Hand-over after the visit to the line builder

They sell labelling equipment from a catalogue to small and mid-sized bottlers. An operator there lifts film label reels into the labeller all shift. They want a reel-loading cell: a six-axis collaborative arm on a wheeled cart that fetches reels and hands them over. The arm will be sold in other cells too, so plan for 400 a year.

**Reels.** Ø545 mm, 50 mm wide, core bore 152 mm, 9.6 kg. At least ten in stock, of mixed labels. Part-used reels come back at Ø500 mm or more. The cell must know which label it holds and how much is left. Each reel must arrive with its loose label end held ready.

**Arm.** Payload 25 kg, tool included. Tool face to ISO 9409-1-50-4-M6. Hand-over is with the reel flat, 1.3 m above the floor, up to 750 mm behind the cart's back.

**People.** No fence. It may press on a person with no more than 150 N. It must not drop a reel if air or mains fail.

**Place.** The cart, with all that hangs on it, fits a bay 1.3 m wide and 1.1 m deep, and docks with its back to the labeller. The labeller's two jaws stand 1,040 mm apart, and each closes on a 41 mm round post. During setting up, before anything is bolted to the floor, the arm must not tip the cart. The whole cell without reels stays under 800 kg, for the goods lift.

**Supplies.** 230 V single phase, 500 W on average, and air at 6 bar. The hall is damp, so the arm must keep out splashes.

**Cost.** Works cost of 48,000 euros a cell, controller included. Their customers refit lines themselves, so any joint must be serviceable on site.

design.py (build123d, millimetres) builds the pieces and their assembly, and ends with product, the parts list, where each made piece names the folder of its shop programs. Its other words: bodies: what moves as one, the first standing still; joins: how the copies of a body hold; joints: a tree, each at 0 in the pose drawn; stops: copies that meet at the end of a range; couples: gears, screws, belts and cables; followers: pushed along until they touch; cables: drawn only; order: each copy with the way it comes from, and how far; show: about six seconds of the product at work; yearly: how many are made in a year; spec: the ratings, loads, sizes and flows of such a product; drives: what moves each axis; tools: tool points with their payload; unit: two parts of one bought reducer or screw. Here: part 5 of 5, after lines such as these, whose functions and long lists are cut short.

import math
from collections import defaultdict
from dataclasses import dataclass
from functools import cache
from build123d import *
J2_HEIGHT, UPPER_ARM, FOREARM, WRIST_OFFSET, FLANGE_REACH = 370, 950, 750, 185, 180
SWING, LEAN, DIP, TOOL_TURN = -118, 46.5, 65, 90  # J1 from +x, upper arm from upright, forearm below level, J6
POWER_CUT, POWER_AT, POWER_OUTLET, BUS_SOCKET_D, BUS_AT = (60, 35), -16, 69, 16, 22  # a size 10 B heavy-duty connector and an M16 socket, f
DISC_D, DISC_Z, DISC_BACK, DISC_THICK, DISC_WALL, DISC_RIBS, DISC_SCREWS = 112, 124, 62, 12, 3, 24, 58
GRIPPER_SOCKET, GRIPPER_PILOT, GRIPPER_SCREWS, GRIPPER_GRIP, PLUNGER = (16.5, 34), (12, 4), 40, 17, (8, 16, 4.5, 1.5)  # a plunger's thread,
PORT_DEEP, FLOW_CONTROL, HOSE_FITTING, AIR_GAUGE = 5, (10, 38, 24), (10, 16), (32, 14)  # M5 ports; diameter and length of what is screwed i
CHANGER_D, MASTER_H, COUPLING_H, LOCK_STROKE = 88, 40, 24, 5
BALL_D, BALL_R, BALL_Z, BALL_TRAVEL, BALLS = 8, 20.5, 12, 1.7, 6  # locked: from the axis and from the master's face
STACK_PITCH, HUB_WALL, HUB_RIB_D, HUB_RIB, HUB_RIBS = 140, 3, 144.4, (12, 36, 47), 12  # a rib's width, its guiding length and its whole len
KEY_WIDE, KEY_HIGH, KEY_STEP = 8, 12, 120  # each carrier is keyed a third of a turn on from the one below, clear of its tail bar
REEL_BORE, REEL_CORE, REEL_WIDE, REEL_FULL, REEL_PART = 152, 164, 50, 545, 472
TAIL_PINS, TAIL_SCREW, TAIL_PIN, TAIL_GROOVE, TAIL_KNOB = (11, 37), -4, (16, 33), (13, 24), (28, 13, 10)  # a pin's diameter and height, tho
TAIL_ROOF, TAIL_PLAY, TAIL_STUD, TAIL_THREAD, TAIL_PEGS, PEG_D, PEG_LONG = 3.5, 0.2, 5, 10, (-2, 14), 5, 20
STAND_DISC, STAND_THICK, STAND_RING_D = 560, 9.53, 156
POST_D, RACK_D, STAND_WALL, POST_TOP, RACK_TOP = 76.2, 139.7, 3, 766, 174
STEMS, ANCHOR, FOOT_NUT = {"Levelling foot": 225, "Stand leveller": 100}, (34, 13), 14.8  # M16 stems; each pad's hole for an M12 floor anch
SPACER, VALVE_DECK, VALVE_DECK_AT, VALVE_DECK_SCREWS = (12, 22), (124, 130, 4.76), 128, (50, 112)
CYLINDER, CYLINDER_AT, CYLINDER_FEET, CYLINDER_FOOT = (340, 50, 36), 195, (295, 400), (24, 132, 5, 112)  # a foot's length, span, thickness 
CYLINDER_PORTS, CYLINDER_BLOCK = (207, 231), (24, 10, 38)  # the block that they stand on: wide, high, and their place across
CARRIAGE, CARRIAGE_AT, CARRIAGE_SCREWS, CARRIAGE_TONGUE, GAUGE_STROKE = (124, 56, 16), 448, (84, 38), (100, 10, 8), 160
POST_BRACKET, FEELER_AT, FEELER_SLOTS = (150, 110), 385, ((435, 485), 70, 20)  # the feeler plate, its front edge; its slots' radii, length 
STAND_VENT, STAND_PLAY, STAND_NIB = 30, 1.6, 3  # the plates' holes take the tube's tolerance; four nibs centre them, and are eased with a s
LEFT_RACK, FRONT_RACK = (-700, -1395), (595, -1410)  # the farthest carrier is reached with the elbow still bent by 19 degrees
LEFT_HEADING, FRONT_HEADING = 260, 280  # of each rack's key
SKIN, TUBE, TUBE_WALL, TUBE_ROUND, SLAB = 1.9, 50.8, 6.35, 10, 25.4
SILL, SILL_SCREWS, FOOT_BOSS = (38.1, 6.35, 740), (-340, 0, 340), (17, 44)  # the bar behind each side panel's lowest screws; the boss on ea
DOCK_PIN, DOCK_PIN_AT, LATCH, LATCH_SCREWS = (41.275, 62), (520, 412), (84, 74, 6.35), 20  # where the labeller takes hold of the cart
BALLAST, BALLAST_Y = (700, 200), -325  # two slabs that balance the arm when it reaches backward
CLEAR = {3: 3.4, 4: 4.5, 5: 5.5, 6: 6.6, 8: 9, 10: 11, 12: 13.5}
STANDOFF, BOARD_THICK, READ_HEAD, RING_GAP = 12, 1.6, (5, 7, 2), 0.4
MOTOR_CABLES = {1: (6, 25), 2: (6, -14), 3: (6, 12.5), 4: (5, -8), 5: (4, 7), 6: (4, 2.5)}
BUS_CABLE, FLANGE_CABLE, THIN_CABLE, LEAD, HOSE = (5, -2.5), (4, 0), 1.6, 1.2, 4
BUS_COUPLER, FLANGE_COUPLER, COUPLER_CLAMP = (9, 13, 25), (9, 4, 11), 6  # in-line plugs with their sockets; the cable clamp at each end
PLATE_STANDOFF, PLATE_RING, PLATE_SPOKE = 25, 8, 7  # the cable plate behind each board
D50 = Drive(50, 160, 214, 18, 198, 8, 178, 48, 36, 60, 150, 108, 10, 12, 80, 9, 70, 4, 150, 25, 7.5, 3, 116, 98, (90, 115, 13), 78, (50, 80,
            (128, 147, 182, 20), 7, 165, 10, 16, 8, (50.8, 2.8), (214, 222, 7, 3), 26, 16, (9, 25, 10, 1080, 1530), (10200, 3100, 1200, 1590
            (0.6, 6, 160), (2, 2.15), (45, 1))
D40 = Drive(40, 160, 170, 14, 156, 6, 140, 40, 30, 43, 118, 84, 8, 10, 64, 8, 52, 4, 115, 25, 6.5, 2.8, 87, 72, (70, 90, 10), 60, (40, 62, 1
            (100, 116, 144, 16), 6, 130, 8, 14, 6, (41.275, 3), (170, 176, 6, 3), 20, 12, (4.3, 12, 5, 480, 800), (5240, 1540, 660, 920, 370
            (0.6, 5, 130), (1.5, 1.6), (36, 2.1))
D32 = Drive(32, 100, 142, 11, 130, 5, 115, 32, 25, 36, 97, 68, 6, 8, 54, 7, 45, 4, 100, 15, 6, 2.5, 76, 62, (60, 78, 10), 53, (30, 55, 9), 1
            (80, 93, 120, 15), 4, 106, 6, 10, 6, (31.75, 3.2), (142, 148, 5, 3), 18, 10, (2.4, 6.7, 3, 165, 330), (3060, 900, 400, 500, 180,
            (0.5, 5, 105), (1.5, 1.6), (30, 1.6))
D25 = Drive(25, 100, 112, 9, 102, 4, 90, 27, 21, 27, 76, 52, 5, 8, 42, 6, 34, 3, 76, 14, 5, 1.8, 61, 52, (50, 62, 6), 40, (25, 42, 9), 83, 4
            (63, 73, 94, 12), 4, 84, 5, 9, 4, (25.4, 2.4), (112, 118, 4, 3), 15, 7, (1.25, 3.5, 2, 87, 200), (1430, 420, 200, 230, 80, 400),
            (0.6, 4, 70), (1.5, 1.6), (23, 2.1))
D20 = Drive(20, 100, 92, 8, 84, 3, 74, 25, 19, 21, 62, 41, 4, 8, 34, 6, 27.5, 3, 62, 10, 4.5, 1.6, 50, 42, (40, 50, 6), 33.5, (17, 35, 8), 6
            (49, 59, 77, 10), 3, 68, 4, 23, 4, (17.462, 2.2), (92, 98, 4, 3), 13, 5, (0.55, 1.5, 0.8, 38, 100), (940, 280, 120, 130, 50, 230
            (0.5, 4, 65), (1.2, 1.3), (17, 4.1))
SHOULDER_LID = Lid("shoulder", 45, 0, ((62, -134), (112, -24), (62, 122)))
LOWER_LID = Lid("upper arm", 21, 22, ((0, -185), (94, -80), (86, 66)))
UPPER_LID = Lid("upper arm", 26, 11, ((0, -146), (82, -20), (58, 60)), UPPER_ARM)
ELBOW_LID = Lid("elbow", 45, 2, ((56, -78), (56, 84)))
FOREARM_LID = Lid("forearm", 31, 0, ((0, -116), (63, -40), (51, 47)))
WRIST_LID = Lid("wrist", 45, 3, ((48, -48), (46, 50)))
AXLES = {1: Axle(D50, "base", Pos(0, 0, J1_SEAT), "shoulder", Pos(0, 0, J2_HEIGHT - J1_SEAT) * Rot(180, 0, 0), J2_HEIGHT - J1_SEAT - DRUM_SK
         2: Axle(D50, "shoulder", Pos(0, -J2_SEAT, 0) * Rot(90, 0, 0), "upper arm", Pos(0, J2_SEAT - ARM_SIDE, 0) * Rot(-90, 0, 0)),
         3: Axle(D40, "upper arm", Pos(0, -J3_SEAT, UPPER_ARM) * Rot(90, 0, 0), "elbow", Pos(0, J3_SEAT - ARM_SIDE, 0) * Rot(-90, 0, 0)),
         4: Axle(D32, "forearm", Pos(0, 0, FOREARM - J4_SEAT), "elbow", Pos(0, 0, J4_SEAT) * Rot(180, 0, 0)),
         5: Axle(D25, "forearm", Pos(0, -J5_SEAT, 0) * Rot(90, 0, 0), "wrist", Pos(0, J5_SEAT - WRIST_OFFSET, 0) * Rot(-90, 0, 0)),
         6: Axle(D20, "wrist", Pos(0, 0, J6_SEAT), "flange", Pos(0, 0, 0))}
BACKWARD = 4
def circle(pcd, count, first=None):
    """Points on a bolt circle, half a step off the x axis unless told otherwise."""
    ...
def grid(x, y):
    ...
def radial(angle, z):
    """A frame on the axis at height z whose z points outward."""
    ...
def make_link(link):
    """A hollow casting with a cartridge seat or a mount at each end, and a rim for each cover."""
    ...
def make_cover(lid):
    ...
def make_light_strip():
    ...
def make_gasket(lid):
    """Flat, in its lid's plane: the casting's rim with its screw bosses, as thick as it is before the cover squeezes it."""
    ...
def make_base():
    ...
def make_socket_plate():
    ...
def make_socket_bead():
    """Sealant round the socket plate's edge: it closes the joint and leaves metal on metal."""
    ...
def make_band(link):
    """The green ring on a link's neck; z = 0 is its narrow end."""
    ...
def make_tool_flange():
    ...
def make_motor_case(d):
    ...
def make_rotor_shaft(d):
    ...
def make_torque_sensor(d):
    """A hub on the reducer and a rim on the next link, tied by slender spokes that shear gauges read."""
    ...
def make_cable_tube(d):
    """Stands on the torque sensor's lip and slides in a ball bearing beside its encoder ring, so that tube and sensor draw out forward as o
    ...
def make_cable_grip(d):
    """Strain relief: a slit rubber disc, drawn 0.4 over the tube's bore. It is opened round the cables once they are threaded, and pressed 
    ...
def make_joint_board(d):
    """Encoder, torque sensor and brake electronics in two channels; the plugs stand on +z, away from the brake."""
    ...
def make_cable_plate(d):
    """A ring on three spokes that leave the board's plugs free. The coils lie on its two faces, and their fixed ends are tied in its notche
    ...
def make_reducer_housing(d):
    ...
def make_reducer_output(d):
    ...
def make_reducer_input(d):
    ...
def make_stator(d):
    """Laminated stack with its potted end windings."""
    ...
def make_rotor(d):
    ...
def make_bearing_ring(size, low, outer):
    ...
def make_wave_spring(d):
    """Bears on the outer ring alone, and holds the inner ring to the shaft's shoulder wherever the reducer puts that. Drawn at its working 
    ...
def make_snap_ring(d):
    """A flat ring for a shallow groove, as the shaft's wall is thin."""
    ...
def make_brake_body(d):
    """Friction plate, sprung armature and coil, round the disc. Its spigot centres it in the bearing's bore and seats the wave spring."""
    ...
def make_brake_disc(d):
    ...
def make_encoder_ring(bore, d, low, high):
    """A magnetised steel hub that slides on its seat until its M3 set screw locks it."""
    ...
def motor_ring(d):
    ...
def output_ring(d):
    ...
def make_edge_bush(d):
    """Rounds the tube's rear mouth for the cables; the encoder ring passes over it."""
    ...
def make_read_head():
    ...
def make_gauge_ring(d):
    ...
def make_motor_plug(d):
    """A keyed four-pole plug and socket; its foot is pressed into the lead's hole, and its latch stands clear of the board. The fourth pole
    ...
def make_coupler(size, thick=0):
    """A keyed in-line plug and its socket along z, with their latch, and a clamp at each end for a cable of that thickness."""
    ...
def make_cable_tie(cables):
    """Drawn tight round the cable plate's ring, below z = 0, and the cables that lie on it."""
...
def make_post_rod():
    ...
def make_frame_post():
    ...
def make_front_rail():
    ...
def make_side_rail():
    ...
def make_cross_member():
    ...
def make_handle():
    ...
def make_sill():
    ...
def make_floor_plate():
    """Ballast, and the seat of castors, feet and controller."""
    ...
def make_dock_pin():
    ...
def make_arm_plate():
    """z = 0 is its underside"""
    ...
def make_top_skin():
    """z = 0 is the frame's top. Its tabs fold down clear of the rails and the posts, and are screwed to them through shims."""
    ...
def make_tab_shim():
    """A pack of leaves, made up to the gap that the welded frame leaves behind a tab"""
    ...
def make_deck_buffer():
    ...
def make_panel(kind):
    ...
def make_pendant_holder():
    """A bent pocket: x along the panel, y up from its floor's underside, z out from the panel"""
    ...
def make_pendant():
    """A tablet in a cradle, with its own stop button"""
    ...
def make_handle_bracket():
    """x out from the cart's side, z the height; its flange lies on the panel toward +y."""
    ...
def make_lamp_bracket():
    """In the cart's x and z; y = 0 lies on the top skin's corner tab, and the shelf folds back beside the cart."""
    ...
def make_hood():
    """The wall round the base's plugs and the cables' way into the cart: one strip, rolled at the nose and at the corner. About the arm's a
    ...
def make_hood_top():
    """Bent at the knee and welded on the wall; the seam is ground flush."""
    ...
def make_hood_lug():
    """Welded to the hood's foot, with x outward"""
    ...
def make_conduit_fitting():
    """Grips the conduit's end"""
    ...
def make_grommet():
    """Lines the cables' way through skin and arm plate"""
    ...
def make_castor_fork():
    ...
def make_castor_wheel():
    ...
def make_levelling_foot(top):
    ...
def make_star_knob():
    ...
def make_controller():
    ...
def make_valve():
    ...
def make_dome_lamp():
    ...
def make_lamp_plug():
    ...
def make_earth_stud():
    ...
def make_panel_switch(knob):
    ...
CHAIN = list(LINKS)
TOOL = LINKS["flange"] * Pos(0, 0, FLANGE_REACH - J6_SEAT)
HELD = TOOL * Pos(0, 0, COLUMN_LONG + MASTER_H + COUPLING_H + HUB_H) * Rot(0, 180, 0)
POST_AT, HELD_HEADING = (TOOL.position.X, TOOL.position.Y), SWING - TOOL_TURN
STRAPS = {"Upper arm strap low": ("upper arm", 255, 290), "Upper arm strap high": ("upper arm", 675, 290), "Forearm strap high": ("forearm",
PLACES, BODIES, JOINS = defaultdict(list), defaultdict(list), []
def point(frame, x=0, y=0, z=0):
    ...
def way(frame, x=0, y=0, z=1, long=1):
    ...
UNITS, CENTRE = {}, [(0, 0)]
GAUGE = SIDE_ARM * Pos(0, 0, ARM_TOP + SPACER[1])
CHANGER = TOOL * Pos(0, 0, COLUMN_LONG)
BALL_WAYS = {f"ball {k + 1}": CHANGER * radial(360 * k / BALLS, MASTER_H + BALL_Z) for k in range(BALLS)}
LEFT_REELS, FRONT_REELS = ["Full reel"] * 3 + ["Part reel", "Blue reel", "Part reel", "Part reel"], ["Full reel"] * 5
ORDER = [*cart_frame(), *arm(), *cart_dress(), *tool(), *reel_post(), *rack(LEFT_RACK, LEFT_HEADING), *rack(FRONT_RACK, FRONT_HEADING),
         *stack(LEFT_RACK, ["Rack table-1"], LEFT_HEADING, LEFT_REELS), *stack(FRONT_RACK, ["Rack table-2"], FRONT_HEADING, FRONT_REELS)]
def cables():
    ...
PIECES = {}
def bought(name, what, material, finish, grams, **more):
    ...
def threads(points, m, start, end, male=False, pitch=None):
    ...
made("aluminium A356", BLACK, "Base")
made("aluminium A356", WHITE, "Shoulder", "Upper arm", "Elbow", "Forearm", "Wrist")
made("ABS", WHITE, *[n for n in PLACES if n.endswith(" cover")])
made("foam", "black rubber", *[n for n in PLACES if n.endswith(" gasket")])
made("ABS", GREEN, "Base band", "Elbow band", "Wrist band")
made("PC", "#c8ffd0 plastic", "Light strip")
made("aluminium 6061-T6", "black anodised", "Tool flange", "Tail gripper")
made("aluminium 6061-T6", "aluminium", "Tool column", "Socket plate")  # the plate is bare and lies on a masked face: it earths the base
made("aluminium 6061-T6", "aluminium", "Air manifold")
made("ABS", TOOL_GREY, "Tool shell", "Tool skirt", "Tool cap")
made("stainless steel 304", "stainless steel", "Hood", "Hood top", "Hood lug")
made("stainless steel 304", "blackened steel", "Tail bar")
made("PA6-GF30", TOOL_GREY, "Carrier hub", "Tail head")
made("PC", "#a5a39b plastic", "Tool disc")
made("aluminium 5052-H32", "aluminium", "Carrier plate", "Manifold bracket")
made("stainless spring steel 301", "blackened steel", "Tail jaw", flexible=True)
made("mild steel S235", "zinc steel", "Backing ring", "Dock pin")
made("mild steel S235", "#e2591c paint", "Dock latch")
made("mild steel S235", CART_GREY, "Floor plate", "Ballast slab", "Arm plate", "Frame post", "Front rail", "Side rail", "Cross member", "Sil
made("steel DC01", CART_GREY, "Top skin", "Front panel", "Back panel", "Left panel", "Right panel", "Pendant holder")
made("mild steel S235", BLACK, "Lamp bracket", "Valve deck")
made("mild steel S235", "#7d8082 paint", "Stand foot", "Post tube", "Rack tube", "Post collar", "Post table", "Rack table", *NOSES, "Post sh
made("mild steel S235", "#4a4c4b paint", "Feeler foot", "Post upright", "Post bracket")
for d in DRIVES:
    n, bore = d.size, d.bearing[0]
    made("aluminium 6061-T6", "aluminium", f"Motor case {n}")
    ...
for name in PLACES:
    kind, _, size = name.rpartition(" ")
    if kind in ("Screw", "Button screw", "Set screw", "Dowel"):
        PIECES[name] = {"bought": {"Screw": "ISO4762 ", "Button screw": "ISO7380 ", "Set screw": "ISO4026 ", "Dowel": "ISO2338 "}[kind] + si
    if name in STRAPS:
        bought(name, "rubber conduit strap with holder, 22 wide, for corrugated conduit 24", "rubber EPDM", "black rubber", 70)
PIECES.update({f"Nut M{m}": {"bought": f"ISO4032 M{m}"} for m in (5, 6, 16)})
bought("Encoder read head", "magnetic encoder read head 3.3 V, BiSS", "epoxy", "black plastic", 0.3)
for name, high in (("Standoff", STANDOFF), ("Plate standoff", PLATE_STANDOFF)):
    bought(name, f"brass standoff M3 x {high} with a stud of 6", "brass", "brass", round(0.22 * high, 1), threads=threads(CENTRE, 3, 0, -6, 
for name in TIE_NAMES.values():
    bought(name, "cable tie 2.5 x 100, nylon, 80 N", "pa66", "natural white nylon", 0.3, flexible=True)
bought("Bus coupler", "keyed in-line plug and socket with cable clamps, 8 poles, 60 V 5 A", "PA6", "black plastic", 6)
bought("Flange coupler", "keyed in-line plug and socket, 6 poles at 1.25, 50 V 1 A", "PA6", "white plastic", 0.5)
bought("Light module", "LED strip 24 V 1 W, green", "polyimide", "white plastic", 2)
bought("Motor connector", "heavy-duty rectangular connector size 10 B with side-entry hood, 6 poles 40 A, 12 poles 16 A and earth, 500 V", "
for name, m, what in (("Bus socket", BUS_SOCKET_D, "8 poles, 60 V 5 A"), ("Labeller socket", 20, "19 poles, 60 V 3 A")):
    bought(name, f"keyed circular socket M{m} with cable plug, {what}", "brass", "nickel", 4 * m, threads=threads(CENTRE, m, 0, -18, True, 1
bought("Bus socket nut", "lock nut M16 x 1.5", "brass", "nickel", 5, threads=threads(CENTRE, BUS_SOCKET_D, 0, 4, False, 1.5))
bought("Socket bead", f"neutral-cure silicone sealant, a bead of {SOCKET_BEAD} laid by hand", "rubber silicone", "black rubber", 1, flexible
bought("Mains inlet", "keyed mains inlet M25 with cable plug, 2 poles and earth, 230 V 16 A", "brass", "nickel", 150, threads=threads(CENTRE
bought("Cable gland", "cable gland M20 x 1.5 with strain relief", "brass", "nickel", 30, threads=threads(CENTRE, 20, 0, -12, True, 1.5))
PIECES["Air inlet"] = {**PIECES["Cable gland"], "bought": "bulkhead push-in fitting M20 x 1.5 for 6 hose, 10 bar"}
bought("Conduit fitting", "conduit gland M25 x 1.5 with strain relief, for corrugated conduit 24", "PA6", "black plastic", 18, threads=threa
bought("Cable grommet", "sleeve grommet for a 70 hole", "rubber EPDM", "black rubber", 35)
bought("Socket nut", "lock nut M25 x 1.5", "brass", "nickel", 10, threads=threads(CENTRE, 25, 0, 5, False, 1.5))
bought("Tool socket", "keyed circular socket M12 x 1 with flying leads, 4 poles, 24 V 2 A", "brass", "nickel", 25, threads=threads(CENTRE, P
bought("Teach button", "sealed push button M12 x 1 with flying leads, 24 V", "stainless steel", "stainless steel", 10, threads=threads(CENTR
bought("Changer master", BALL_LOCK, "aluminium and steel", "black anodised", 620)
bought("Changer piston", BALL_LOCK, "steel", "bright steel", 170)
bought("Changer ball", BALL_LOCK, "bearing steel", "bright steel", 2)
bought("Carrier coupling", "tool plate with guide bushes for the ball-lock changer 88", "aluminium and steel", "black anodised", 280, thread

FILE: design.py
bought("Code reader", "code reader with ring light 100 and a stem of 16, 24 V 3 W, Ethernet", "aluminium", "black anodised", 190, threads=threads(circle(DISC_SCREWS, 2, 90), 3, DISC_THICK - DISC_WALL, 2))
bought("Ball plunger", "ball plunger M8 x 16 with thread lock, ball 4.5, 18 to 31 N", "stainless steel", "stainless steel", 4, threads=threads(CENTRE, PLUNGER[0], 0, PLUNGER[1], True))
for name, what, finish, grams in (("Flow control", "one-way flow control with push-in fitting for 4 hose", "nickel", 18), ("Hose fitting", "push-in fitting for 4 hose", "nickel", 5), ("Air gauge", "pressure gauge 32, rear entry", "stainless steel", 25)):
    bought(name, what + ", M5 with sealing ring, 10 bar", "brass", finish, grams, threads=threads(CENTRE, 5, 0, 1 - PORT_DEEP, True))
RODLESS = f"rodless air cylinder 16 x {GAUGE_STROKE} with guided carriage, feet and position sensor 24 V, 6 bar"
bought("Gauge cylinder", RODLESS, "aluminium and steel", "black anodised", 1150, threads=threads(GAUGE_PORTS, 5, CYLINDER_BLOCK[1], CYLINDER_BLOCK[1] - PORT_DEEP - 1))
bought("Gauge carriage", RODLESS, "aluminium and steel", "grey steel", 320, threads=threads(grid(*CARRIAGE_SCREWS), 5, CARRIAGE[2], CARRIAGE[2] - 12))
bought("Gauge valve", "5/2 solenoid valve 24 V 2 W, 8 bar, spring return, with a socket for a sensor", "aluminium", "black anodised", 170)
bought("Spacer", "round spacer {} x {} for M5".format(*SPACER), "stainless steel", "stainless steel", 15)
bought("Deck buffer", "self-adhesive buffer 44 x 14", "rubber EPDM", "#c9c8b8 rubber", 22)
bought("Tail pin", f"grooved locating pin {TAIL_PIN[0]} with M5 x 12 stud", "stainless steel", "stainless steel", 50, threads=threads(CENTRE, TAIL_STUD, 0, -12, True))
bought("Tail knob", "knob 28 with M5 x 12 stud", "PA6", "black plastic", 12, threads=threads(CENTRE, TAIL_STUD, 0, -12, True))
bought("Earth stud", "earth stud M6 with toothed lock washer, ring lug and nut", "brass", "brass", 12, threads=threads(CENTRE, 6, 0, -12, True))
bought("Full reel", "reel of film labels 545 x 50, core 152", "PP", "#f0f0ea plastic", 9600, prop=True)
bought("Part reel", "reel of film labels 472 x 50, core 152", "PP", "#f0f0ea plastic", 7100, prop=True)
bought("Blue reel", "reel of blue film labels 545 x 50, core 152", "PP", "#232a3a plastic", 9600, prop=True)
CASTOR = "low swivel castor 149 high with nylon wheel 125, 200 kg"
bought("Castor fork", CASTOR, "steel", "zinc steel", 750)
bought("Castor wheel", CASTOR, "PA6", "white plastic", 280)
for name, top in STEMS.items():
    bought(name, f"levelling foot 100 with anchor hole, M16 x {top - 25}, 15 kN", "stainless steel", "stainless steel", round(450 + 1.55 * top, -1), threads=threads(CENTRE, 16, 26, top, True))
bought("Tab shim", "pack of slotted shims 20 x 20 for M5, leaves of 0.5", "stainless steel", "stainless steel", 5)
bought("Star knob", "star knob 63, M16", "stainless steel", "stainless steel", 250, threads=threads(CENTRE, 16, 0, 20))
bought("Controller", "robot controller 230 V 2 kVA, six servo amplifiers, 24 V 10 A supply with fused outputs and buffer battery, two-channel safety processor with safe speed, safe zones and safe outputs, 16 A breaker", "steel", "#303234 paint", 20000)
bought("Lock valve", "5/2 solenoid valve 24 V 2 W, 8 bar, spring return to the locking port, with spool position sensor", "aluminium", "aluminium", 170)
bought("Unlock valve", "3/2 solenoid valve 24 V 2 W, 8 bar, normally closed and venting, with spool position sensor", "aluminium", "aluminium", 170)
bought("Dome lamp", "LED dome lamp 50, green, 24 V 1 W", "PC", "#8dffa8 plastic", 60, threads=threads(CENTRE, 20, 0, -16, True, 1.5) + threads(CENTRE, 12, -16, -28, True, 1))
bought("Lamp plug", "keyed angled cable plug M12 x 1, 4 poles, 24 V 2 A", "PA6", "#7fa88a plastic", 15, threads=threads(CENTRE, 12, -18, -28, False, 1))
bought("Gland nut", "lock nut M20 x 1.5", "brass", "nickel", 8, threads=threads(CENTRE, 20, 0, 5, False, 1.5))
bought("Stop button", "emergency stop button 40, two break contacts, 24 V 3 A", "PA6", "red plastic", 70, threads=threads(CENTRE, 22, 0, -14, True, 1))
bought("Start button", "lit push button 22, start and reset, 24 V 3 A", "PA6", "green plastic", 50, threads=threads(CENTRE, 22, 0, -14, True, 1))
bought("Brake release switch", "key switch 22 with spring return, 24 V 5 A", "PA6", "black plastic", 70, threads=threads(CENTRE, 22, 0, -14, True, 1))
bought("Teach pendant", "tablet teach pendant 24 V with emergency stop, enabling switch and 5 m cable", "PC", "#2a2b2d plastic", 1100)
bought("Isolator", "rotary isolator switch, 2 poles, 230 V 20 A", "PA6", "black plastic", 80, threads=threads(CENTRE, 22, 0, -14, True, 1))
bought("Switch nut", "panel nut M22 x 1", "PA6", "black plastic", 3, threads=threads(CENTRE, 22, 0, 6, False, 1))

# They are the bare arm's; in the cell the controller's zones narrow them, clear of cart and stands and within the conduit's slack.
AXES = {1: (180, SWING + 90, 80), 2: (180, -LEAN, 80), 3: (270, LEAN - DIP, 120), 4: (190, 0, 180), 5: (180, DIP - 90, 180), 6: (225, -TOOL_TURN, 180)}


def hinge(name, k, moves, rotor=False, **more):
    """About joint k's axis. A rotor turns in the casting that holds it."""
    seat = UNITS[k]["seat"]
    return {"name": name, "type": "hinge", "on": AXLES[k].holder if rotor else CHAIN[k - 1], "moves": moves, "at": point(seat), "axis": way(seat, z=-1 if k == BACKWARD and not rotor else 1), **more}


def slide(name, frame, travel, **more):
    return {"name": name, "type": "slide", "on": "flange", "moves": name, "at": point(frame), "axis": way(frame), "range": travel, **more}


def reach_to(swing, out, up):
    """Joint values that carry the tool, plumb, so far further out and up."""
    lean, dip = math.radians(LEAN), math.radians(DIP)
    x, z = UPPER_ARM * math.sin(lean) + FOREARM * math.cos(dip) + out, UPPER_ARM * math.cos(lean) - FOREARM * math.sin(dip) + up
    span = math.hypot(x, z)
    lean = math.atan2(x, z) - math.acos((UPPER_ARM ** 2 + span ** 2 - FOREARM ** 2) / (2 * UPPER_ARM * span))
    dip = math.degrees(math.atan2(UPPER_ARM * math.cos(lean) - z, x - UPPER_ARM * math.sin(lean)))
    lean = math.degrees(lean)
    return {"J1": round(swing, 4), "J2": round(LEAN - lean, 4), "J3": round(dip - lean - DIP + LEAN, 4), "J5": round(dip - DIP, 4)}


def over_rack(spot, heading, level, up=0):
    """Joint values that hold a carrier so far above its place on a rack, turned to its key."""
    reach = lambda x, y: math.sqrt(x ** 2 + y ** 2 - WRIST_OFFSET ** 2)
    bearing = lambda x, y: math.degrees(math.atan2(y, x) + math.atan2(WRIST_OFFSET, reach(x, y)))
    swing = bearing(*spot) - bearing(*POST_AT)
    move = reach_to(swing, reach(*spot) - reach(*POST_AT), RACK_TOP + level * STACK_PITCH + up - HELD.position.Z)
    return {**move, "J4": 0, "J6": round((HELD_HEADING + swing - heading - level * KEY_STEP) % 360, 4)}


WITHDRAW = 60  # of the tool from a carrier that it has let go
SET_DOWN = POST_TOP - HELD.position.Z  # of the held carrier on to the post's table


def stacking(up):
    return over_rack(FRONT_RACK, FRONT_HEADING, len(FRONT_REELS), up)


if __name__ == "__main__":
    assembly = Compound(children=[
        PLACES["Floor plate"][0] * make_floor_plate(),  # Floor plate-1
        *[place * make_flat(*BALLAST, SLAB) for place in PLACES["Ballast slab"]],  # Ballast slab
        *[place * make_frame_post() for place in PLACES["Frame post"]],  # Frame post
        *[place * make_side_rail() for place in PLACES["Side rail"]],  # Side rail
        *[place * make_front_rail() for place in PLACES["Front rail"]],  # Front rail
        *[place * make_cross_member() for place in PLACES["Cross member"]],  # Cross member
        PLACES["Arm plate"][0] * make_arm_plate(),  # Arm plate-1
        *[place * make_castor_fork() for place in PLACES["Castor fork"]],  # Castor fork
        *[place * make_castor_wheel() for place in PLACES["Castor wheel"]],  # Castor wheel
        PLACES["Controller"][0] * make_controller(),  # Controller-1
        *[place * make_earth_stud() for place in PLACES["Earth stud"]],  # Earth stud
        PLACES["Lock valve"][0] * make_valve(),  # Lock valve-1
        PLACES["Unlock valve"][0] * make_valve(),  # Unlock valve-1
        *[place * make_sill() for place in PLACES["Sill"]],  # Sill
        *[place * make_stand_ring(*FOOT_BOSS) for place in PLACES["Foot boss"]],  # Foot boss
        *[place * make_tab_shim() for place in PLACES["Tab shim"]],  # Tab shim
        PLACES["Top skin"][0] * make_top_skin(),  # Top skin-1
        *[place * make_deck_buffer() for place in PLACES["Deck buffer"]],  # Deck buffer
        PLACES["Base"][0] * make_base(),  # Base-1
        PLACES["Socket plate"][0] * make_socket_plate(),  # Socket plate-1
        PLACES["Socket bead"][0] * make_socket_bead(),  # Socket bead-1
        PLACES["Motor connector"][0] * make_power_connector(),  # Motor connector-1
        PLACES["Bus socket"][0] * make_round_socket(BUS_SOCKET_D),  # Bus socket-1
        PLACES["Bus socket nut"][0] * make_nut(BUS_SOCKET_D, 19, 4),  # Bus socket nut-1
        *[place * make_nut(25, 30, 5) for place in PLACES["Socket nut"]],  # Socket nut
        PLACES["Base band"][0] * make_band("base"),  # Base band-1
        PLACES["Cable grommet"][0] * make_grommet(),  # Cable grommet-1
        PLACES["Hood"][0] * make_hood(),  # Hood-1
        PLACES["Hood top"][0] * make_hood_top(),  # Hood top-1
        *[place * make_hood_lug() for place in PLACES["Hood lug"]],  # Hood lug
        PLACES["Conduit fitting"][0] * make_conduit_fitting(),  # Conduit fitting-1
        *[place * make_read_head() for place in PLACES["Encoder read head"]],  # Encoder read head
        *[place * make_standoff(STANDOFF) for place in PLACES["Standoff"]],  # Standoff
        *[place * make_standoff(PLATE_STANDOFF) for place in PLACES["Plate standoff"]],  # Plate standoff
        *[place * make_cable_tie((BUS_CABLE[0],)) for place in PLACES["Bus tie"]],  # Bus tie
        *[place * make_cable_tie((BUS_CABLE[0], MOTOR_CABLES[BACKWARD][0])) for place in PLACES["Double tie"]],  # Double tie
        *[place * make_cable_tie((FLANGE_CABLE[0],)) for place in PLACES["Flange cable tie"]],  # Flange cable tie
        *[place * make_cable_tie((THIN_CABLE,)) for place in PLACES["Gauge tie"]],  # Gauge tie
        PLACES["Motor coupler 40"][0] * make_coupler(D40.plug, MOTOR_CABLES[3][0]),  # Motor coupler 40-1
        *[place * make_coupler(D32.plug, MOTOR_CABLES[4][0]) for place in PLACES["Motor coupler 32"]],  # Motor coupler 32
        *[place * make_coupler(D25.plug, MOTOR_CABLES[5][0]) for place in PLACES["Motor coupler 25"]],  # Motor coupler 25

        *[place * make_coupler(D20.plug, MOTOR_CABLES[6][0]) for place in PLACES["Motor coupler 20"]],  # Motor coupler 20
        PLACES["Bus coupler"][0] * make_coupler(BUS_COUPLER, BUS_CABLE[0]),  # Bus coupler-1
        PLACES["Flange coupler"][0] * make_coupler(FLANGE_COUPLER),  # Flange coupler-1
        PLACES["Shoulder"][0] * make_link("shoulder"),  # Shoulder-1
        PLACES["Upper arm"][0] * make_link("upper arm"),  # Upper arm-1
        PLACES["Elbow"][0] * make_link("elbow"),  # Elbow-1
        PLACES["Forearm"][0] * make_link("forearm"),  # Forearm-1
        PLACES["Elbow band"][0] * make_band("forearm"),  # Elbow band-1
        PLACES["Wrist"][0] * make_link("wrist"),  # Wrist-1
        PLACES["Wrist band"][0] * make_band("wrist"),  # Wrist band-1
        PLACES["Tool flange"][0] * make_tool_flange(),  # Tool flange-1
        PLACES["Teach button"][0] * make_teach_button(),  # Teach button-1
        PLACES["Tool socket"][0] * make_tool_socket(),  # Tool socket-1
        PLACES["Shoulder gasket"][0] * make_gasket(SHOULDER_LID),  # Shoulder gasket-1
        PLACES["Shoulder cover"][0] * make_cover(SHOULDER_LID),  # Shoulder cover-1
        PLACES["Light strip"][0] * make_light_strip(),  # Light strip-1
        PLACES["Light module"][0] * make_light_module(),  # Light module-1
        PLACES["Upper arm lower gasket"][0] * make_gasket(LOWER_LID),  # Upper arm lower gasket-1
        PLACES["Upper arm lower cover"][0] * make_cover(LOWER_LID),  # Upper arm lower cover-1
        PLACES["Upper arm top gasket"][0] * make_gasket(UPPER_LID),  # Upper arm top gasket-1
        PLACES["Upper arm top cover"][0] * make_cover(UPPER_LID),  # Upper arm top cover-1
        PLACES["Elbow gasket"][0] * make_gasket(ELBOW_LID),  # Elbow gasket-1
        PLACES["Elbow cover"][0] * make_cover(ELBOW_LID),  # Elbow cover-1
        PLACES["Forearm gasket"][0] * make_gasket(FOREARM_LID),  # Forearm gasket-1
        PLACES["Forearm cover"][0] * make_cover(FOREARM_LID),  # Forearm cover-1
        PLACES["Wrist gasket"][0] * make_gasket(WRIST_LID),  # Wrist gasket-1
        PLACES["Wrist cover"][0] * make_cover(WRIST_LID),  # Wrist cover-1
        PLACES["Upper arm strap low"][0] * make_strap(*STRAPS["Upper arm strap low"][:2]),  # Upper arm strap low-1
        PLACES["Upper arm strap high"][0] * make_strap(*STRAPS["Upper arm strap high"][:2]),  # Upper arm strap high-1
        PLACES["Forearm strap high"][0] * make_strap(*STRAPS["Forearm strap high"][:2]),  # Forearm strap high-1
        PLACES["Forearm strap low"][0] * make_strap(*STRAPS["Forearm strap low"][:2]),  # Forearm strap low-1
        PLACES["Front panel"][0] * make_panel("front"),  # Front panel-1
        PLACES["Right panel"][0] * make_panel("right"),  # Right panel-1
        PLACES["Back panel"][0] * make_panel("back"),  # Back panel-1
        *[place * make_panel_switch(40) for place in PLACES["Stop button"]],  # Stop button
        PLACES["Start button"][0] * make_panel_switch(26),  # Start button-1
        PLACES["Brake release switch"][0] * make_panel_switch(22),  # Brake release switch-1
        *[place * make_nut(22, 28, 6) for place in PLACES["Switch nut"]],  # Switch nut
        PLACES["Isolator"][0] * make_panel_switch(32),  # Isolator-1
        PLACES["Mains inlet"][0] * make_round_socket(25),  # Mains inlet-1
        PLACES["Labeller socket"][0] * make_round_socket(20),  # Labeller socket-1
        PLACES["Nut M6"][0] * make_nut(6, 10, 5.2),  # Nut M6-1
        *[place * make_gland() for place in PLACES["Air inlet"]],  # Air inlet
        *[place * make_nut(20, 26, 5) for place in PLACES["Gland nut"]],  # Gland nut
        PLACES["Left panel"][0] * make_panel("left"),  # Left panel-1
        *[place * make_gland() for place in PLACES["Cable gland"]],  # Cable gland
        PLACES["Pendant holder"][0] * make_pendant_holder(),  # Pendant holder-1
        *[place * make_nut(5, 8, 4.7) for place in PLACES["Nut M5"]],  # Nut M5
        PLACES["Teach pendant"][0] * make_pendant(),  # Teach pendant-1
        *[place * make_handle_bracket() for place in PLACES["Handle bracket"]],  # Handle bracket
        *[place * make_handle() for place in PLACES["Handle"]],  # Handle
        *[place * make_tail_bar() for place in PLACES["Tail bar"]],  # Tail bar
        *[place * make_tail_pin() for place in PLACES["Tail pin"]],  # Tail pin
        *[place * make_tail_knob() for place in PLACES["Tail knob"]],  # Tail knob
        *[place * make_tail_jaw() for place in PLACES["Tail jaw"]],  # Tail jaw
        *[place * make_tail_head() for place in PLACES["Tail head"]],  # Tail head
        PLACES["Lamp bracket"][0] * make_lamp_bracket(),  # Lamp bracket-1
        PLACES["Dome lamp"][0] * make_dome_lamp(),  # Dome lamp-1
        PLACES["Lamp plug"][0] * make_lamp_plug(),  # Lamp plug-1
        *[place * make_levelling_foot(STEMS["Levelling foot"]) for place in PLACES["Levelling foot"]],  # Levelling foot
        *[place * make_levelling_foot(STEMS["Stand leveller"]) for place in PLACES["Stand leveller"]],  # Stand leveller
        *[place * make_nut(16, 24, FOOT_NUT) for place in PLACES["Nut M16"]],  # Nut M16
        *[place * make_star_knob() for place in PLACES["Star knob"]],  # Star knob
        *[place * make_dock_pin() for place in PLACES["Dock pin"]],  # Dock pin
        *[place * make_flat(*LATCH, LATCH_HOLES, CLEAR[5]) for place in PLACES["Dock latch"]],  # Dock latch
        PLACES["Tool column"][0] * make_tool_column(),  # Tool column-1
        PLACES["Tool shell"][0] * make_tool_shell(),  # Tool shell-1
        PLACES["Tool disc"][0] * make_tool_disc(),  # Tool disc-1
        PLACES["Tool skirt"][0] * make_tool_skirt(),  # Tool skirt-1
        PLACES["Code reader"][0] * make_code_reader(),  # Code reader-1
        PLACES["Tool cap"][0] * make_tool_cap(),  # Tool cap-1
        PLACES["Tail gripper"][0] * make_tail_gripper(),  # Tail gripper-1
        *[place * make_ball_plunger() for place in PLACES["Ball plunger"]],  # Ball plunger
        PLACES["Manifold bracket"][0] * make_manifold_bracket(),  # Manifold bracket-1
        PLACES["Air manifold"][0] * make_air_manifold(),  # Air manifold-1
        *[place * make_flow_control() for place in PLACES["Flow control"]],  # Flow control
        *[place * make_hose_fitting() for place in PLACES["Hose fitting"]],  # Hose fitting
        PLACES["Air gauge"][0] * make_air_gauge(),  # Air gauge-1
        PLACES["Changer master"][0] * make_changer_master(),  # Changer master-1
        PLACES["Changer piston"][0] * make_changer_piston(),  # Changer piston-1
        *[place * make_ball() for place in PLACES["Changer ball"]],  # Changer ball
        *[place * make_hub() for place in PLACES["Carrier hub"]],  # Carrier hub
        *[place * make_carrier_plate() for place in PLACES["Carrier plate"]],  # Carrier plate
        *[place * make_reel(REEL_FULL) for place in PLACES["Full reel"]],  # Full reel
        *[place * make_stand_foot() for place in PLACES["Stand foot"]],  # Stand foot
        PLACES["Post tube"][0] * make_stand_tube(POST_D, POST_TUBE),  # Post tube-1
        PLACES["Post deck"][0] * make_post_deck(),  # Post deck-1
        *[place * make_post_collar() for place in PLACES["Post collar"]],  # Post collar
        PLACES["Post shelf"][0] * make_post_shelf(),  # Post shelf-1
        PLACES["Post arm"][0] * make_post_arm(),  # Post arm-1
        PLACES["Post table"][0] * make_post_table(),  # Post table-1
        PLACES["Post nose"][0] * make_stand_nose("Post nose"),  # Post nose-1
        *[place * make_stand_nose("Rack nose") for place in PLACES["Rack nose"]],  # Rack nose
        *[place * make_post_rod() for place in PLACES["Post rod"]],  # Post rod
        PLACES["Post upright"][0] * make_post_upright(),  # Post upright-1
        PLACES["Post bracket"][0] * make_post_bracket(),  # Post bracket-1
        PLACES["Feeler foot"][0] * make_flat(*FEELER_FOOT),  # Feeler foot-1
        PLACES["Gauge cylinder"][0] * make_gauge_cylinder(),  # Gauge cylinder-1
        PLACES["Gauge carriage"][0] * make_gauge_carriage(),  # Gauge carriage-1
        PLACES["Valve deck"][0] * make_valve_deck(),  # Valve deck-1
        PLACES["Gauge valve"][0] * make_valve(),  # Gauge valve-1
        *[place * make_spacer() for place in PLACES["Spacer"]],  # Spacer
        *[place * make_stand_tube(RACK_D, RACK_TUBE) for place in PLACES["Rack tube"]],  # Rack tube
        *[place * make_stand_ring(STAND_VENT, STAND_RING_D) for place in PLACES["Rack table"]],  # Rack table
        *[place * make_deck_leg() for place in PLACES["Deck leg"]],  # Deck leg
        *[place * make_coupling() for place in PLACES["Carrier coupling"]],  # Carrier coupling
        *[place * make_backing_ring() for place in PLACES["Backing ring"]],  # Backing ring
        *[place * make_reel(REEL_PART) for place in PLACES["Part reel"]],  # Part reel
        PLACES["Blue reel"][0] * make_reel(REEL_FULL),  # Blue reel-1
        *[place * make_reducer_housing(D50) for place in PLACES["Reducer housing 50"]],  # Reducer housing 50
        *[place * make_reducer_output(D50) for place in PLACES["Reducer output 50"]],  # Reducer output 50
        *[place * make_reducer_input(D50) for place in PLACES["Reducer input 50"]],  # Reducer input 50
        *[place * make_rotor_shaft(D50) for place in PLACES["Rotor shaft 50"]],  # Rotor shaft 50
        *[place * make_rotor(D50) for place in PLACES["Motor rotor 50"]],  # Motor rotor 50
        *[place * make_motor_case(D50) for place in PLACES["Motor case 50"]],  # Motor case 50
        *[place * make_stator(D50) for place in PLACES["Motor stator 50"]],  # Motor stator 50
        *[place * make_bearing_ring(D50.bearing, D50.bearing_z, True) for place in PLACES["Bearing outer ring 50"]],  # Bearing outer ring 50
        *[place * make_bearing_ring(D50.bearing, D50.bearing_z, False) for place in PLACES["Bearing inner ring 50"]],  # Bearing inner ring 50
        *[place * make_bearing_ring(D50.tube_bearing, D50.tube_bearing_z, True) for place in PLACES["Tube bearing outer ring 50"]],  # Tube bearing outer ring 50
        *[place * make_bearing_ring(D50.tube_bearing, D50.tube_bearing_z, False) for place in PLACES["Tube bearing inner ring 50"]],  # Tube bearing inner ring 50
        *[place * make_brake_body(D50) for place in PLACES["Brake body 50"]],  # Brake body 50
        *[place * make_brake_disc(D50) for place in PLACES["Brake disc 50"]],  # Brake disc 50
        *[place * make_encoder_ring(*motor_ring(D50)) for place in PLACES["Motor encoder ring 50"]],  # Motor encoder ring 50
        *[place * make_encoder_ring(*output_ring(D50)) for place in PLACES["Output encoder ring 50"]],  # Output encoder ring 50
        *[place * make_torque_sensor(D50) for place in PLACES["Torque sensor 50"]],  # Torque sensor 50
        *[place * make_gauge_ring(D50) for place in PLACES["Strain gauge ring 50"]],  # Strain gauge ring 50
        *[place * make_cable_tube(D50) for place in PLACES["Cable tube 50"]],  # Cable tube 50
        *[place * make_edge_bush(D50) for place in PLACES["Edge bush 50"]],  # Edge bush 50
        *[place * make_cable_grip(D50) for place in PLACES["Cable grip 50"]],  # Cable grip 50
        *[place * make_motor_plug(D50) for place in PLACES["Motor plug 50"]],  # Motor plug 50
        *[place * make_joint_board(D50) for place in PLACES["Joint board 50"]],  # Joint board 50
        *[place * make_wave_spring(D50) for place in PLACES["Wave spring 50"]],  # Wave spring 50
        *[place * make_snap_ring(D50) for place in PLACES["Snap ring 50"]],  # Snap ring 50
        *[place * make_cable_plate(D50) for place in PLACES["Cable plate 50"]],  # Cable plate 50
        *[place * make_joint_seal(D50) for place in PLACES["Joint seal 50"]],  # Joint seal 50
        PLACES["Reducer housing 40"][0] * make_reducer_housing(D40),  # Reducer housing 40-1
        PLACES["Reducer output 40"][0] * make_reducer_output(D40),  # Reducer output 40-1
        PLACES["Reducer input 40"][0] * make_reducer_input(D40),  # Reducer input 40-1
        PLACES["Rotor shaft 40"][0] * make_rotor_shaft(D40),  # Rotor shaft 40-1
        PLACES["Motor rotor 40"][0] * make_rotor(D40),  # Motor rotor 40-1
        PLACES["Motor case 40"][0] * make_motor_case(D40),  # Motor case 40-1
        PLACES["Motor stator 40"][0] * make_stator(D40),  # Motor stator 40-1
        PLACES["Bearing outer ring 40"][0] * make_bearing_ring(D40.bearing, D40.bearing_z, True),  # Bearing outer ring 40-1
        PLACES["Bearing inner ring 40"][0] * make_bearing_ring(D40.bearing, D40.bearing_z, False),  # Bearing inner ring 40-1
        PLACES["Tube bearing outer ring 40"][0] * make_bearing_ring(D40.tube_bearing, D40.tube_bearing_z, True),  # Tube bearing outer ring 40-1
        PLACES["Tube bearing inner ring 40"][0] * make_bearing_ring(D40.tube_bearing, D40.tube_bearing_z, False),  # Tube bearing inner ring 40-1
        PLACES["Brake body 40"][0] * make_brake_body(D40),  # Brake body 40-1
        PLACES["Brake disc 40"][0] * make_brake_disc(D40),  # Brake disc 40-1
        PLACES["Motor encoder ring 40"][0] * make_encoder_ring(*motor_ring(D40)),  # Motor encoder ring 40-1
        PLACES["Output encoder ring 40"][0] * make_encoder_ring(*output_ring(D40)),  # Output encoder ring 40-1
        PLACES["Torque sensor 40"][0] * make_torque_sensor(D40),  # Torque sensor 40-1
        PLACES["Strain gauge ring 40"][0] * make_gauge_ring(D40),  # Strain gauge ring 40-1
        PLACES["Cable tube 40"][0] * make_cable_tube(D40),  # Cable tube 40-1
        PLACES["Edge bush 40"][0] * make_edge_bush(D40),  # Edge bush 40-1
        PLACES["Cable grip 40"][0] * make_cable_grip(D40),  # Cable grip 40-1
        PLACES["Motor plug 40"][0] * make_motor_plug(D40),  # Motor plug 40-1
        PLACES["Joint board 40"][0] * make_joint_board(D40),  # Joint board 40-1
        PLACES["Wave spring 40"][0] * make_wave_spring(D40),  # Wave spring 40-1
        PLACES["Snap ring 40"][0] * make_snap_ring(D40),  # Snap ring 40-1
        PLACES["Cable plate 40"][0] * make_cable_plate(D40),  # Cable plate 40-1
        PLACES["Joint seal 40"][0] * make_joint_seal(D40),  # Joint seal 40-1
        PLACES["Reducer housing 32"][0] * make_reducer_housing(D32),  # Reducer housing 32-1
        PLACES["Reducer output 32"][0] * make_reducer_output(D32),  # Reducer output 32-1
        PLACES["Reducer input 32"][0] * make_reducer_input(D32),  # Reducer input 32-1
        PLACES["Rotor shaft 32"][0] * make_rotor_shaft(D32),  # Rotor shaft 32-1
        PLACES["Motor rotor 32"][0] * make_rotor(D32),  # Motor rotor 32-1
        PLACES["Motor case 32"][0] * make_motor_case(D32),  # Motor case 32-1
        PLACES["Motor stator 32"][0] * make_stator(D32),  # Motor stator 32-1
        PLACES["Bearing outer ring 32"][0] * make_bearing_ring(D32.bearing, D32.bearing_z, True),  # Bearing outer ring 32-1
        PLACES["Bearing inner ring 32"][0] * make_bearing_ring(D32.bearing, D32.bearing_z, False),  # Bearing inner ring 32-1
        PLACES["Tube bearing outer ring 32"][0] * make_bearing_ring(D32.tube_bearing, D32.tube_bearing_z, True),  # Tube bearing outer ring 32-1
        PLACES["Tube bearing inner ring 32"][0] * make_bearing_ring(D32.tube_bearing, D32.tube_bearing_z, False),  # Tube bearing inner ring 32-1
        PLACES["Brake body 32"][0] * make_brake_body(D32),  # Brake body 32-1
        PLACES["Brake disc 32"][0] * make_brake_disc(D32),  # Brake disc 32-1
        PLACES["Motor encoder ring 32"][0] * make_encoder_ring(*motor_ring(D32)),  # Motor encoder ring 32-1
        PLACES["Output encoder ring 32"][0] * make_encoder_ring(*output_ring(D32)),  # Output encoder ring 32-1
        PLACES["Torque sensor 32"][0] * make_torque_sensor(D32),  # Torque sensor 32-1
        PLACES["Strain gauge ring 32"][0] * make_gauge_ring(D32),  # Strain gauge ring 32-1
        PLACES["Cable tube 32"][0] * make_cable_tube(D32),  # Cable tube 32-1
        PLACES["Edge bush 32"][0] * make_edge_bush(D32),  # Edge bush 32-1
        PLACES["Cable grip 32"][0] * make_cable_grip(D32),  # Cable grip 32-1
        PLACES["Motor plug 32"][0] * make_motor_plug(D32),  # Motor plug 32-1
        PLACES["Joint board 32"][0] * make_joint_board(D32),  # Joint board 32-1
        PLACES["Wave spring 32"][0] * make_wave_spring(D32),  # Wave spring 32-1
        PLACES["Snap ring 32"][0] * make_snap_ring(D32),  # Snap ring 32-1
        PLACES["Cable plate 32"][0] * make_cable_plate(D32),  # Cable plate 32-1
        PLACES["Joint seal 32"][0] * make_joint_seal(D32),  # Joint seal 32-1
        PLACES["Reducer housing 25"][0] * make_reducer_housing(D25),  # Reducer housing 25-1
        PLACES["Reducer output 25"][0] * make_reducer_output(D25),  # Reducer output 25-1
        PLACES["Reducer input 25"][0] * make_reducer_input(D25),  # Reducer input 25-1
        PLACES["Rotor shaft 25"][0] * make_rotor_shaft(D25),  # Rotor shaft 25-1
        PLACES["Motor rotor 25"][0] * make_rotor(D25),  # Motor rotor 25-1
        PLACES["Motor case 25"][0] * make_motor_case(D25),  # Motor case 25-1
        PLACES["Motor stator 25"][0] * make_stator(D25),  # Motor stator 25-1
        PLACES["Bearing outer ring 25"][0] * make_bearing_ring(D25.bearing, D25.bearing_z, True),  # Bearing outer ring 25-1
        PLACES["Bearing inner ring 25"][0] * make_bearing_ring(D25.bearing, D25.bearing_z, False),  # Bearing inner ring 25-1
        PLACES["Tube bearing outer ring 25"][0] * make_bearing_ring(D25.tube_bearing, D25.tube_bearing_z, True),  # Tube bearing outer ring 25-1
        PLACES["Tube bearing inner ring 25"][0] * make_bearing_ring(D25.tube_bearing, D25.tube_bearing_z, False),  # Tube bearing inner ring 25-1
        PLACES["Brake body 25"][0] * make_brake_body(D25),  # Brake body 25-1
        PLACES["Brake disc 25"][0] * make_brake_disc(D25),  # Brake disc 25-1
        PLACES["Motor encoder ring 25"][0] * make_encoder_ring(*motor_ring(D25)),  # Motor encoder ring 25-1
        PLACES["Output encoder ring 25"][0] * make_encoder_ring(*output_ring(D25)),  # Output encoder ring 25-1
        PLACES["Torque sensor 25"][0] * make_torque_sensor(D25),  # Torque sensor 25-1
        PLACES["Strain gauge ring 25"][0] * make_gauge_ring(D25),  # Strain gauge ring 25-1
        PLACES["Cable tube 25"][0] * make_cable_tube(D25),  # Cable tube 25-1
        PLACES["Edge bush 25"][0] * make_edge_bush(D25),  # Edge bush 25-1
        PLACES["Cable grip 25"][0] * make_cable_grip(D25),  # Cable grip 25-1
        PLACES["Motor plug 25"][0] * make_motor_plug(D25),  # Motor plug 25-1
        PLACES["Joint board 25"][0] * make_joint_board(D25),  # Joint board 25-1
        PLACES["Wave spring 25"][0] * make_wave_spring(D25),  # Wave spring 25-1
        PLACES["Snap ring 25"][0] * make_snap_ring(D25),  # Snap ring 25-1
        PLACES["Cable plate 25"][0] * make_cable_plate(D25),  # Cable plate 25-1
        PLACES["Joint seal 25"][0] * make_joint_seal(D25),  # Joint seal 25-1
        PLACES["Reducer housing 20"][0] * make_reducer_housing(D20),  # Reducer housing 20-1
        PLACES["Reducer output 20"][0] * make_reducer_output(D20),  # Reducer output 20-1
        PLACES["Reducer input 20"][0] * make_reducer_input(D20),  # Reducer input 20-1
        PLACES["Rotor shaft 20"][0] * make_rotor_shaft(D20),  # Rotor shaft 20-1
        PLACES["Motor rotor 20"][0] * make_rotor(D20),  # Motor rotor 20-1
        PLACES["Motor case 20"][0] * make_motor_case(D20),  # Motor case 20-1
        PLACES["Motor stator 20"][0] * make_stator(D20),  # Motor stator 20-1
        PLACES["Bearing outer ring 20"][0] * make_bearing_ring(D20.bearing, D20.bearing_z, True),  # Bearing outer ring 20-1
        PLACES["Bearing inner ring 20"][0] * make_bearing_ring(D20.bearing, D20.bearing_z, False),  # Bearing inner ring 20-1
        PLACES["Tube bearing outer ring 20"][0] * make_bearing_ring(D20.tube_bearing, D20.tube_bearing_z, True),  # Tube bearing outer ring 20-1
        PLACES["Tube bearing inner ring 20"][0] * make_bearing_ring(D20.tube_bearing, D20.tube_bearing_z, False),  # Tube bearing inner ring 20-1
        PLACES["Brake body 20"][0] * make_brake_body(D20),  # Brake body 20-1
        PLACES["Brake disc 20"][0] * make_brake_disc(D20),  # Brake disc 20-1
        PLACES["Motor encoder ring 20"][0] * make_encoder_ring(*motor_ring(D20)),  # Motor encoder ring 20-1
        PLACES["Output encoder ring 20"][0] * make_encoder_ring(*output_ring(D20)),  # Output encoder ring 20-1
        PLACES["Torque sensor 20"][0] * make_torque_sensor(D20),  # Torque sensor 20-1
        PLACES["Strain gauge ring 20"][0] * make_gauge_ring(D20),  # Strain gauge ring 20-1
        PLACES["Cable tube 20"][0] * make_cable_tube(D20),  # Cable tube 20-1
        PLACES["Edge bush 20"][0] * make_edge_bush(D20),  # Edge bush 20-1
        PLACES["Cable grip 20"][0] * make_cable_grip(D20),  # Cable grip 20-1
        PLACES["Motor plug 20"][0] * make_motor_plug(D20),  # Motor plug 20-1
        PLACES["Joint board 20"][0] * make_joint_board(D20),  # Joint board 20-1
        PLACES["Wave spring 20"][0] * make_wave_spring(D20),  # Wave spring 20-1
        PLACES["Snap ring 20"][0] * make_snap_ring(D20),  # Snap ring 20-1
        PLACES["Cable plate 20"][0] * make_cable_plate(D20),  # Cable plate 20-1
        PLACES["Joint seal 20"][0] * make_joint_seal(D20),  # Joint seal 20-1
        *[place * make_button_screw(3, 8) for place in PLACES["Button screw M3x8"]],  # Button screw M3x8
        *[place * make_button_screw(4, 12) for place in PLACES["Button screw M4x12"]],  # Button screw M4x12
        *[place * make_button_screw(5, 10) for place in PLACES["Button screw M5x10"]],  # Button screw M5x10
        *[place * make_button_screw(5, 16) for place in PLACES["Button screw M5x16"]],  # Button screw M5x16
        *[place * make_dowel(4, 12) for place in PLACES["Dowel 4x12"]],  # Dowel 4x12
        PLACES["Dowel 6x14"][0] * make_dowel(6, 14),  # Dowel 6x14-1
        *[place * make_dowel(6, 18) for place in PLACES["Dowel 6x18"]],  # Dowel 6x18
        *[place * make_dowel(5, 20) for place in PLACES["Dowel 5x20"]],  # Dowel 5x20
        *[place * make_dowel(8, 16) for place in PLACES["Dowel 8x16"]],  # Dowel 8x16
        *[place * make_dowel(8, 24) for place in PLACES["Dowel 8x24"]],  # Dowel 8x24
        *[place * make_dowel(10, 30) for place in PLACES["Dowel 10x30"]],  # Dowel 10x30
        *[place * make_cap_screw(3, 6) for place in PLACES["Screw M3x6"]],  # Screw M3x6
        *[place * make_cap_screw(3, 10) for place in PLACES["Screw M3x10"]],  # Screw M3x10
        *[place * make_cap_screw(3, 16) for place in PLACES["Screw M3x16"]],  # Screw M3x16
        *[place * make_cap_screw(3, 55) for place in PLACES["Screw M3x55"]],  # Screw M3x55
        *[place * make_cap_screw(4, 10) for place in PLACES["Screw M4x10"]],  # Screw M4x10
        *[place * make_cap_screw(4, 12) for place in PLACES["Screw M4x12"]],  # Screw M4x12
        *[place * make_cap_screw(4, 16) for place in PLACES["Screw M4x16"]],  # Screw M4x16
        *[place * make_cap_screw(4, 30) for place in PLACES["Screw M4x30"]],  # Screw M4x30
        *[place * make_cap_screw(4, 40) for place in PLACES["Screw M4x40"]],  # Screw M4x40
        *[place * make_cap_screw(4, 65) for place in PLACES["Screw M4x65"]],  # Screw M4x65
        *[place * make_cap_screw(4, 70) for place in PLACES["Screw M4x70"]],  # Screw M4x70
        *[place * make_cap_screw(5, 10) for place in PLACES["Screw M5x10"]],  # Screw M5x10
        *[place * make_cap_screw(5, 16) for place in PLACES["Screw M5x16"]],  # Screw M5x16
        *[place * make_cap_screw(5, 20) for place in PLACES["Screw M5x20"]],  # Screw M5x20
        *[place * make_cap_screw(5, 25) for place in PLACES["Screw M5x25"]],  # Screw M5x25
        *[place * make_cap_screw(5, 35) for place in PLACES["Screw M5x35"]],  # Screw M5x35
        *[place * make_cap_screw(5, 40) for place in PLACES["Screw M5x40"]],  # Screw M5x40
        *[place * make_cap_screw(5, 90) for place in PLACES["Screw M5x90"]],  # Screw M5x90
        *[place * make_cap_screw(5, 100) for place in PLACES["Screw M5x100"]],  # Screw M5x100
        *[place * make_cap_screw(6, 16) for place in PLACES["Screw M6x16"]],  # Screw M6x16
        *[place * make_cap_screw(6, 20) for place in PLACES["Screw M6x20"]],  # Screw M6x20
        *[place * make_cap_screw(6, 25) for place in PLACES["Screw M6x25"]],  # Screw M6x25
        *[place * make_cap_screw(6, 30) for place in PLACES["Screw M6x30"]],  # Screw M6x30
        *[place * make_cap_screw(8, 20) for place in PLACES["Screw M8x20"]],  # Screw M8x20
        *[place * make_cap_screw(8, 25) for place in PLACES["Screw M8x25"]],  # Screw M8x25
        *[place * make_cap_screw(8, 30) for place in PLACES["Screw M8x30"]],  # Screw M8x30
        *[place * make_cap_screw(8, 35) for place in PLACES["Screw M8x35"]],  # Screw M8x35
        *[place * make_cap_screw(10, 35) for place in PLACES["Screw M10x35"]],  # Screw M10x35
        *[place * make_cap_screw(10, 40) for place in PLACES["Screw M10x40"]],  # Screw M10x40
        *[place * make_cap_screw(12, 45) for place in PLACES["Screw M12x45"]],  # Screw M12x45
        *[place * make_set_screw(3, 4) for place in PLACES["Set screw M3x4"]],  # Set screw M3x4
        *[place * make_set_screw(3, 6) for place in PLACES["Set screw M3x6"]],  # Set screw M3x6
        PLACES["Set screw M4x8"][0] * make_set_screw(4, 8),  # Set screw M4x8-1
    ])

product = {
    "name": "Reel-loading cell with a six-axis collaborative arm",
    "yearly": 400,  # the arm is a series product, and goes into other cells too

    "pieces": PIECES,
    "bodies": {"base": BODIES["base"], **BODIES},
    "joins": JOINS,
    "joints": [*[hinge(f"J{k}", k, CHAIN[k], range=[-half - pose, half - pose]) for k, (half, pose, _) in AXES.items()],
               *[hinge(f"J{k} rotor", k, f"J{k} rotor", True) for k in AXES],
               slide("lock", CHANGER, [-LOCK_STROKE, 0]), *[slide(name, frame, [-BALL_TRAVEL, 0]) for name, frame in BALL_WAYS.items()],
               slide("carrier", CHANGER, [0, WITHDRAW], comes_out=True, after={**reach_to(0, 0, 2 * WITHDRAW), "lock": -LOCK_STROKE}, holds_by=["Changer ball-1", "Carrier coupling-1"]),
               slide("gauge", GAUGE * radial(0, CYLINDER[2]) * Pos(0, 0, CARRIAGE_AT), [-GAUGE_STROKE, 0], on="base", after=reach_to(0, 0, 2 * WITHDRAW))],
    "stops": [*[{"joint": "lock", "at": at, "between": ["Changer piston-1", "Changer master-1"]} for at in (-LOCK_STROKE, 0)],
              *[{"joint": "gauge", "at": at, "between": ["Gauge carriage-1", "Gauge cylinder-1"]} for at in (-GAUGE_STROKE, 0)],
              {"joint": "carrier", "at": 0, "between": ["Carrier coupling-1", "Changer master-1"]}],
    # The coupling's sloping lip pushes the balls in as far as the piston lets them
    "followers": [{"joint": name, "between": [f"Changer ball-{k}", "Changer piston-1"], "toward": -1} for k, name in enumerate(BALL_WAYS, 1)],
    "couples": [{"follows": f"J{k} rotor", "drive": f"J{k}", "ratio": -u["drive"].ratio, "between": u["gear"], "unit": True} for k, u in UNITS.items()],
    "drives": [*[{"joint": f"J{k}", "by": u["motor"], "rated": u["drive"].torques[3], "peak": u["drive"].torques[4], "speed": AXES[k][2], "brake": True} for k, u in UNITS.items()],
               {"joint": "lock", "by": ["Changer master-1", "Changer piston-1"], "rated": 1000, "peak": 1400, "speed": 50},
               {"joint": "gauge", "by": ["Gauge cylinder-1", "Gauge carriage-1"], "rated": 100, "peak": 120, "speed": 300}],
    # It rolls to its dock with its feet wound up; there they are wound down, locked, and each is screwed to an M12 floor anchor, as are the stands' feet.
    # After docking, the arm finds each stand again by touching its nose.
    # Until the fitter confirms the bolted feet on the pendant, the safety processor holds the arm to 250 mm/s; the zones are set at that speed.
    "tools": [{"on": "Tool flange-1", "at": point(TOOL), "payload_kg": 25}],
    # Mains 230 V 16 A: inlet, isolator, the controller's breaker. Its 300 W of heat leave through the cart's 4 m2 of steel. Floor plate and back panel have an earth wire and stud each.
    # Motors: six amplifiers in the controller, 320 V bus, 25 A peak on J1 and J2, 12, 7, 4 and 2 A on the others; trunk cable, motor connector (18 phases and earth),
    #   one orange cable a motor through the hollow joints, with a coupler in each link, motor plug, three phase leads.
    #   A cable that a joint twists has a free length of a metre a turn or more from its grip to its ties or to the grip before. The couplers hang free; no board's plug takes twist.
    # Bus (violet, 8 cores, on a socket of its own from board to board): logic 24 V, 1 A, fused 2 A; brakes 24 V, 2.75 A, fused 4 A; their returns; two RS-485 pairs, ended at J6.
    #   Each board has two channels, each with its own torque bridge (white), 24-bit converter, encoder, processor and pair; the controller compares them.
    #   Both channels must hold a brake (blue) open, each reads the other's switch back, and a 24 V clamp drops it in 30 ms. J2's board also switches the light (red and black).
    #   J6's board reads the teach button (white) and the changer's two lock sensors, one a channel, and feeds the tool socket (black) through a 0.5 A fuse.
    # The logic rail stays on in a stop, and the buffer battery keeps it on when the mains fail, until the brakes hold and each joint's turns are stored.
    # 24 V outputs of the controller: dome lamp, pendant, and a safe output for each valve (grey). Inputs: both valves' spool sensors, start button, and the labeller's signals and stop circuit by its socket.
    # Stop buttons (yellow) behind the cart, at the racks' end and on the pendant, which reaches both racks: the drives ramp down, the brakes close,
    #   then two contactors cut the amplifiers, the brake rail and both valves. The key switch feeds that rail from the battery, to free the joint chosen on the pendant.
    # The reel gauge's valve (24 V output) and its position sensor (input) share a cable through the left panel; the code reader has 24 V and Ethernet by a cable of its own in the conduit.
    # Air 6 bar: inlet, lock valve, and a branch through the left panel to the gauge's valve. Two hoses run through the conduit, by flow controls and the tool's manifold, to the changer;
    #   the unlocking hose passes the unlock valve too, so either valve at rest vents it.
    #   Each safety channel switches one valve, and only while its own encoders put the tool at a set-down place and its own torque bridges show that the carrier's weight is off the arm.
    #   A spool that doesn't follow its output stops the cell.
    "cables": cables(),
    "order": ORDER,
    "show": [{"move": reach_to(0, 0, SET_DOWN), "seconds": 0.3}, {"move": {"gauge": REEL_FULL / 2 + 0.5 - FEELER_AT}, "seconds": 0.4}, {"move": {"gauge": 0}, "seconds": 0.4},
             *[{"move": reach_to(0, 0, up), "seconds": 0.3} for up in (0, 40)], {"move": reach_to(0, -60, 620), "seconds": 1},
             {"move": {**reach_to(185, 250, 560), "J4": 20, "J6": 230}, "seconds": 2.5}, {"move": stacking(520), "seconds": 1.8},
             *[{"move": stacking(up), "seconds": seconds} for up, seconds in ((240, 0.6), (100, 0.4), (50, 0.2), (20, 0.2), (0, 0.2))],
             {"move": {"lock": -LOCK_STROKE}, "seconds": 0.3}, *[{"move": {**stacking(up), "carrier": up}, "seconds": 0.25} for up in (WITHDRAW / 3, 2 * WITHDRAW / 3, WITHDRAW)]],
    # 135 kg is the arm's own mass; cart 420, stands 110, tool 4 and carriers 36 kg are estimates. The reels are not counted.
    "spec": {"grams": 705000, "volts": 230, "watts": 500, "mates": [["Tool flange-1", "PCD 50"]]},
}
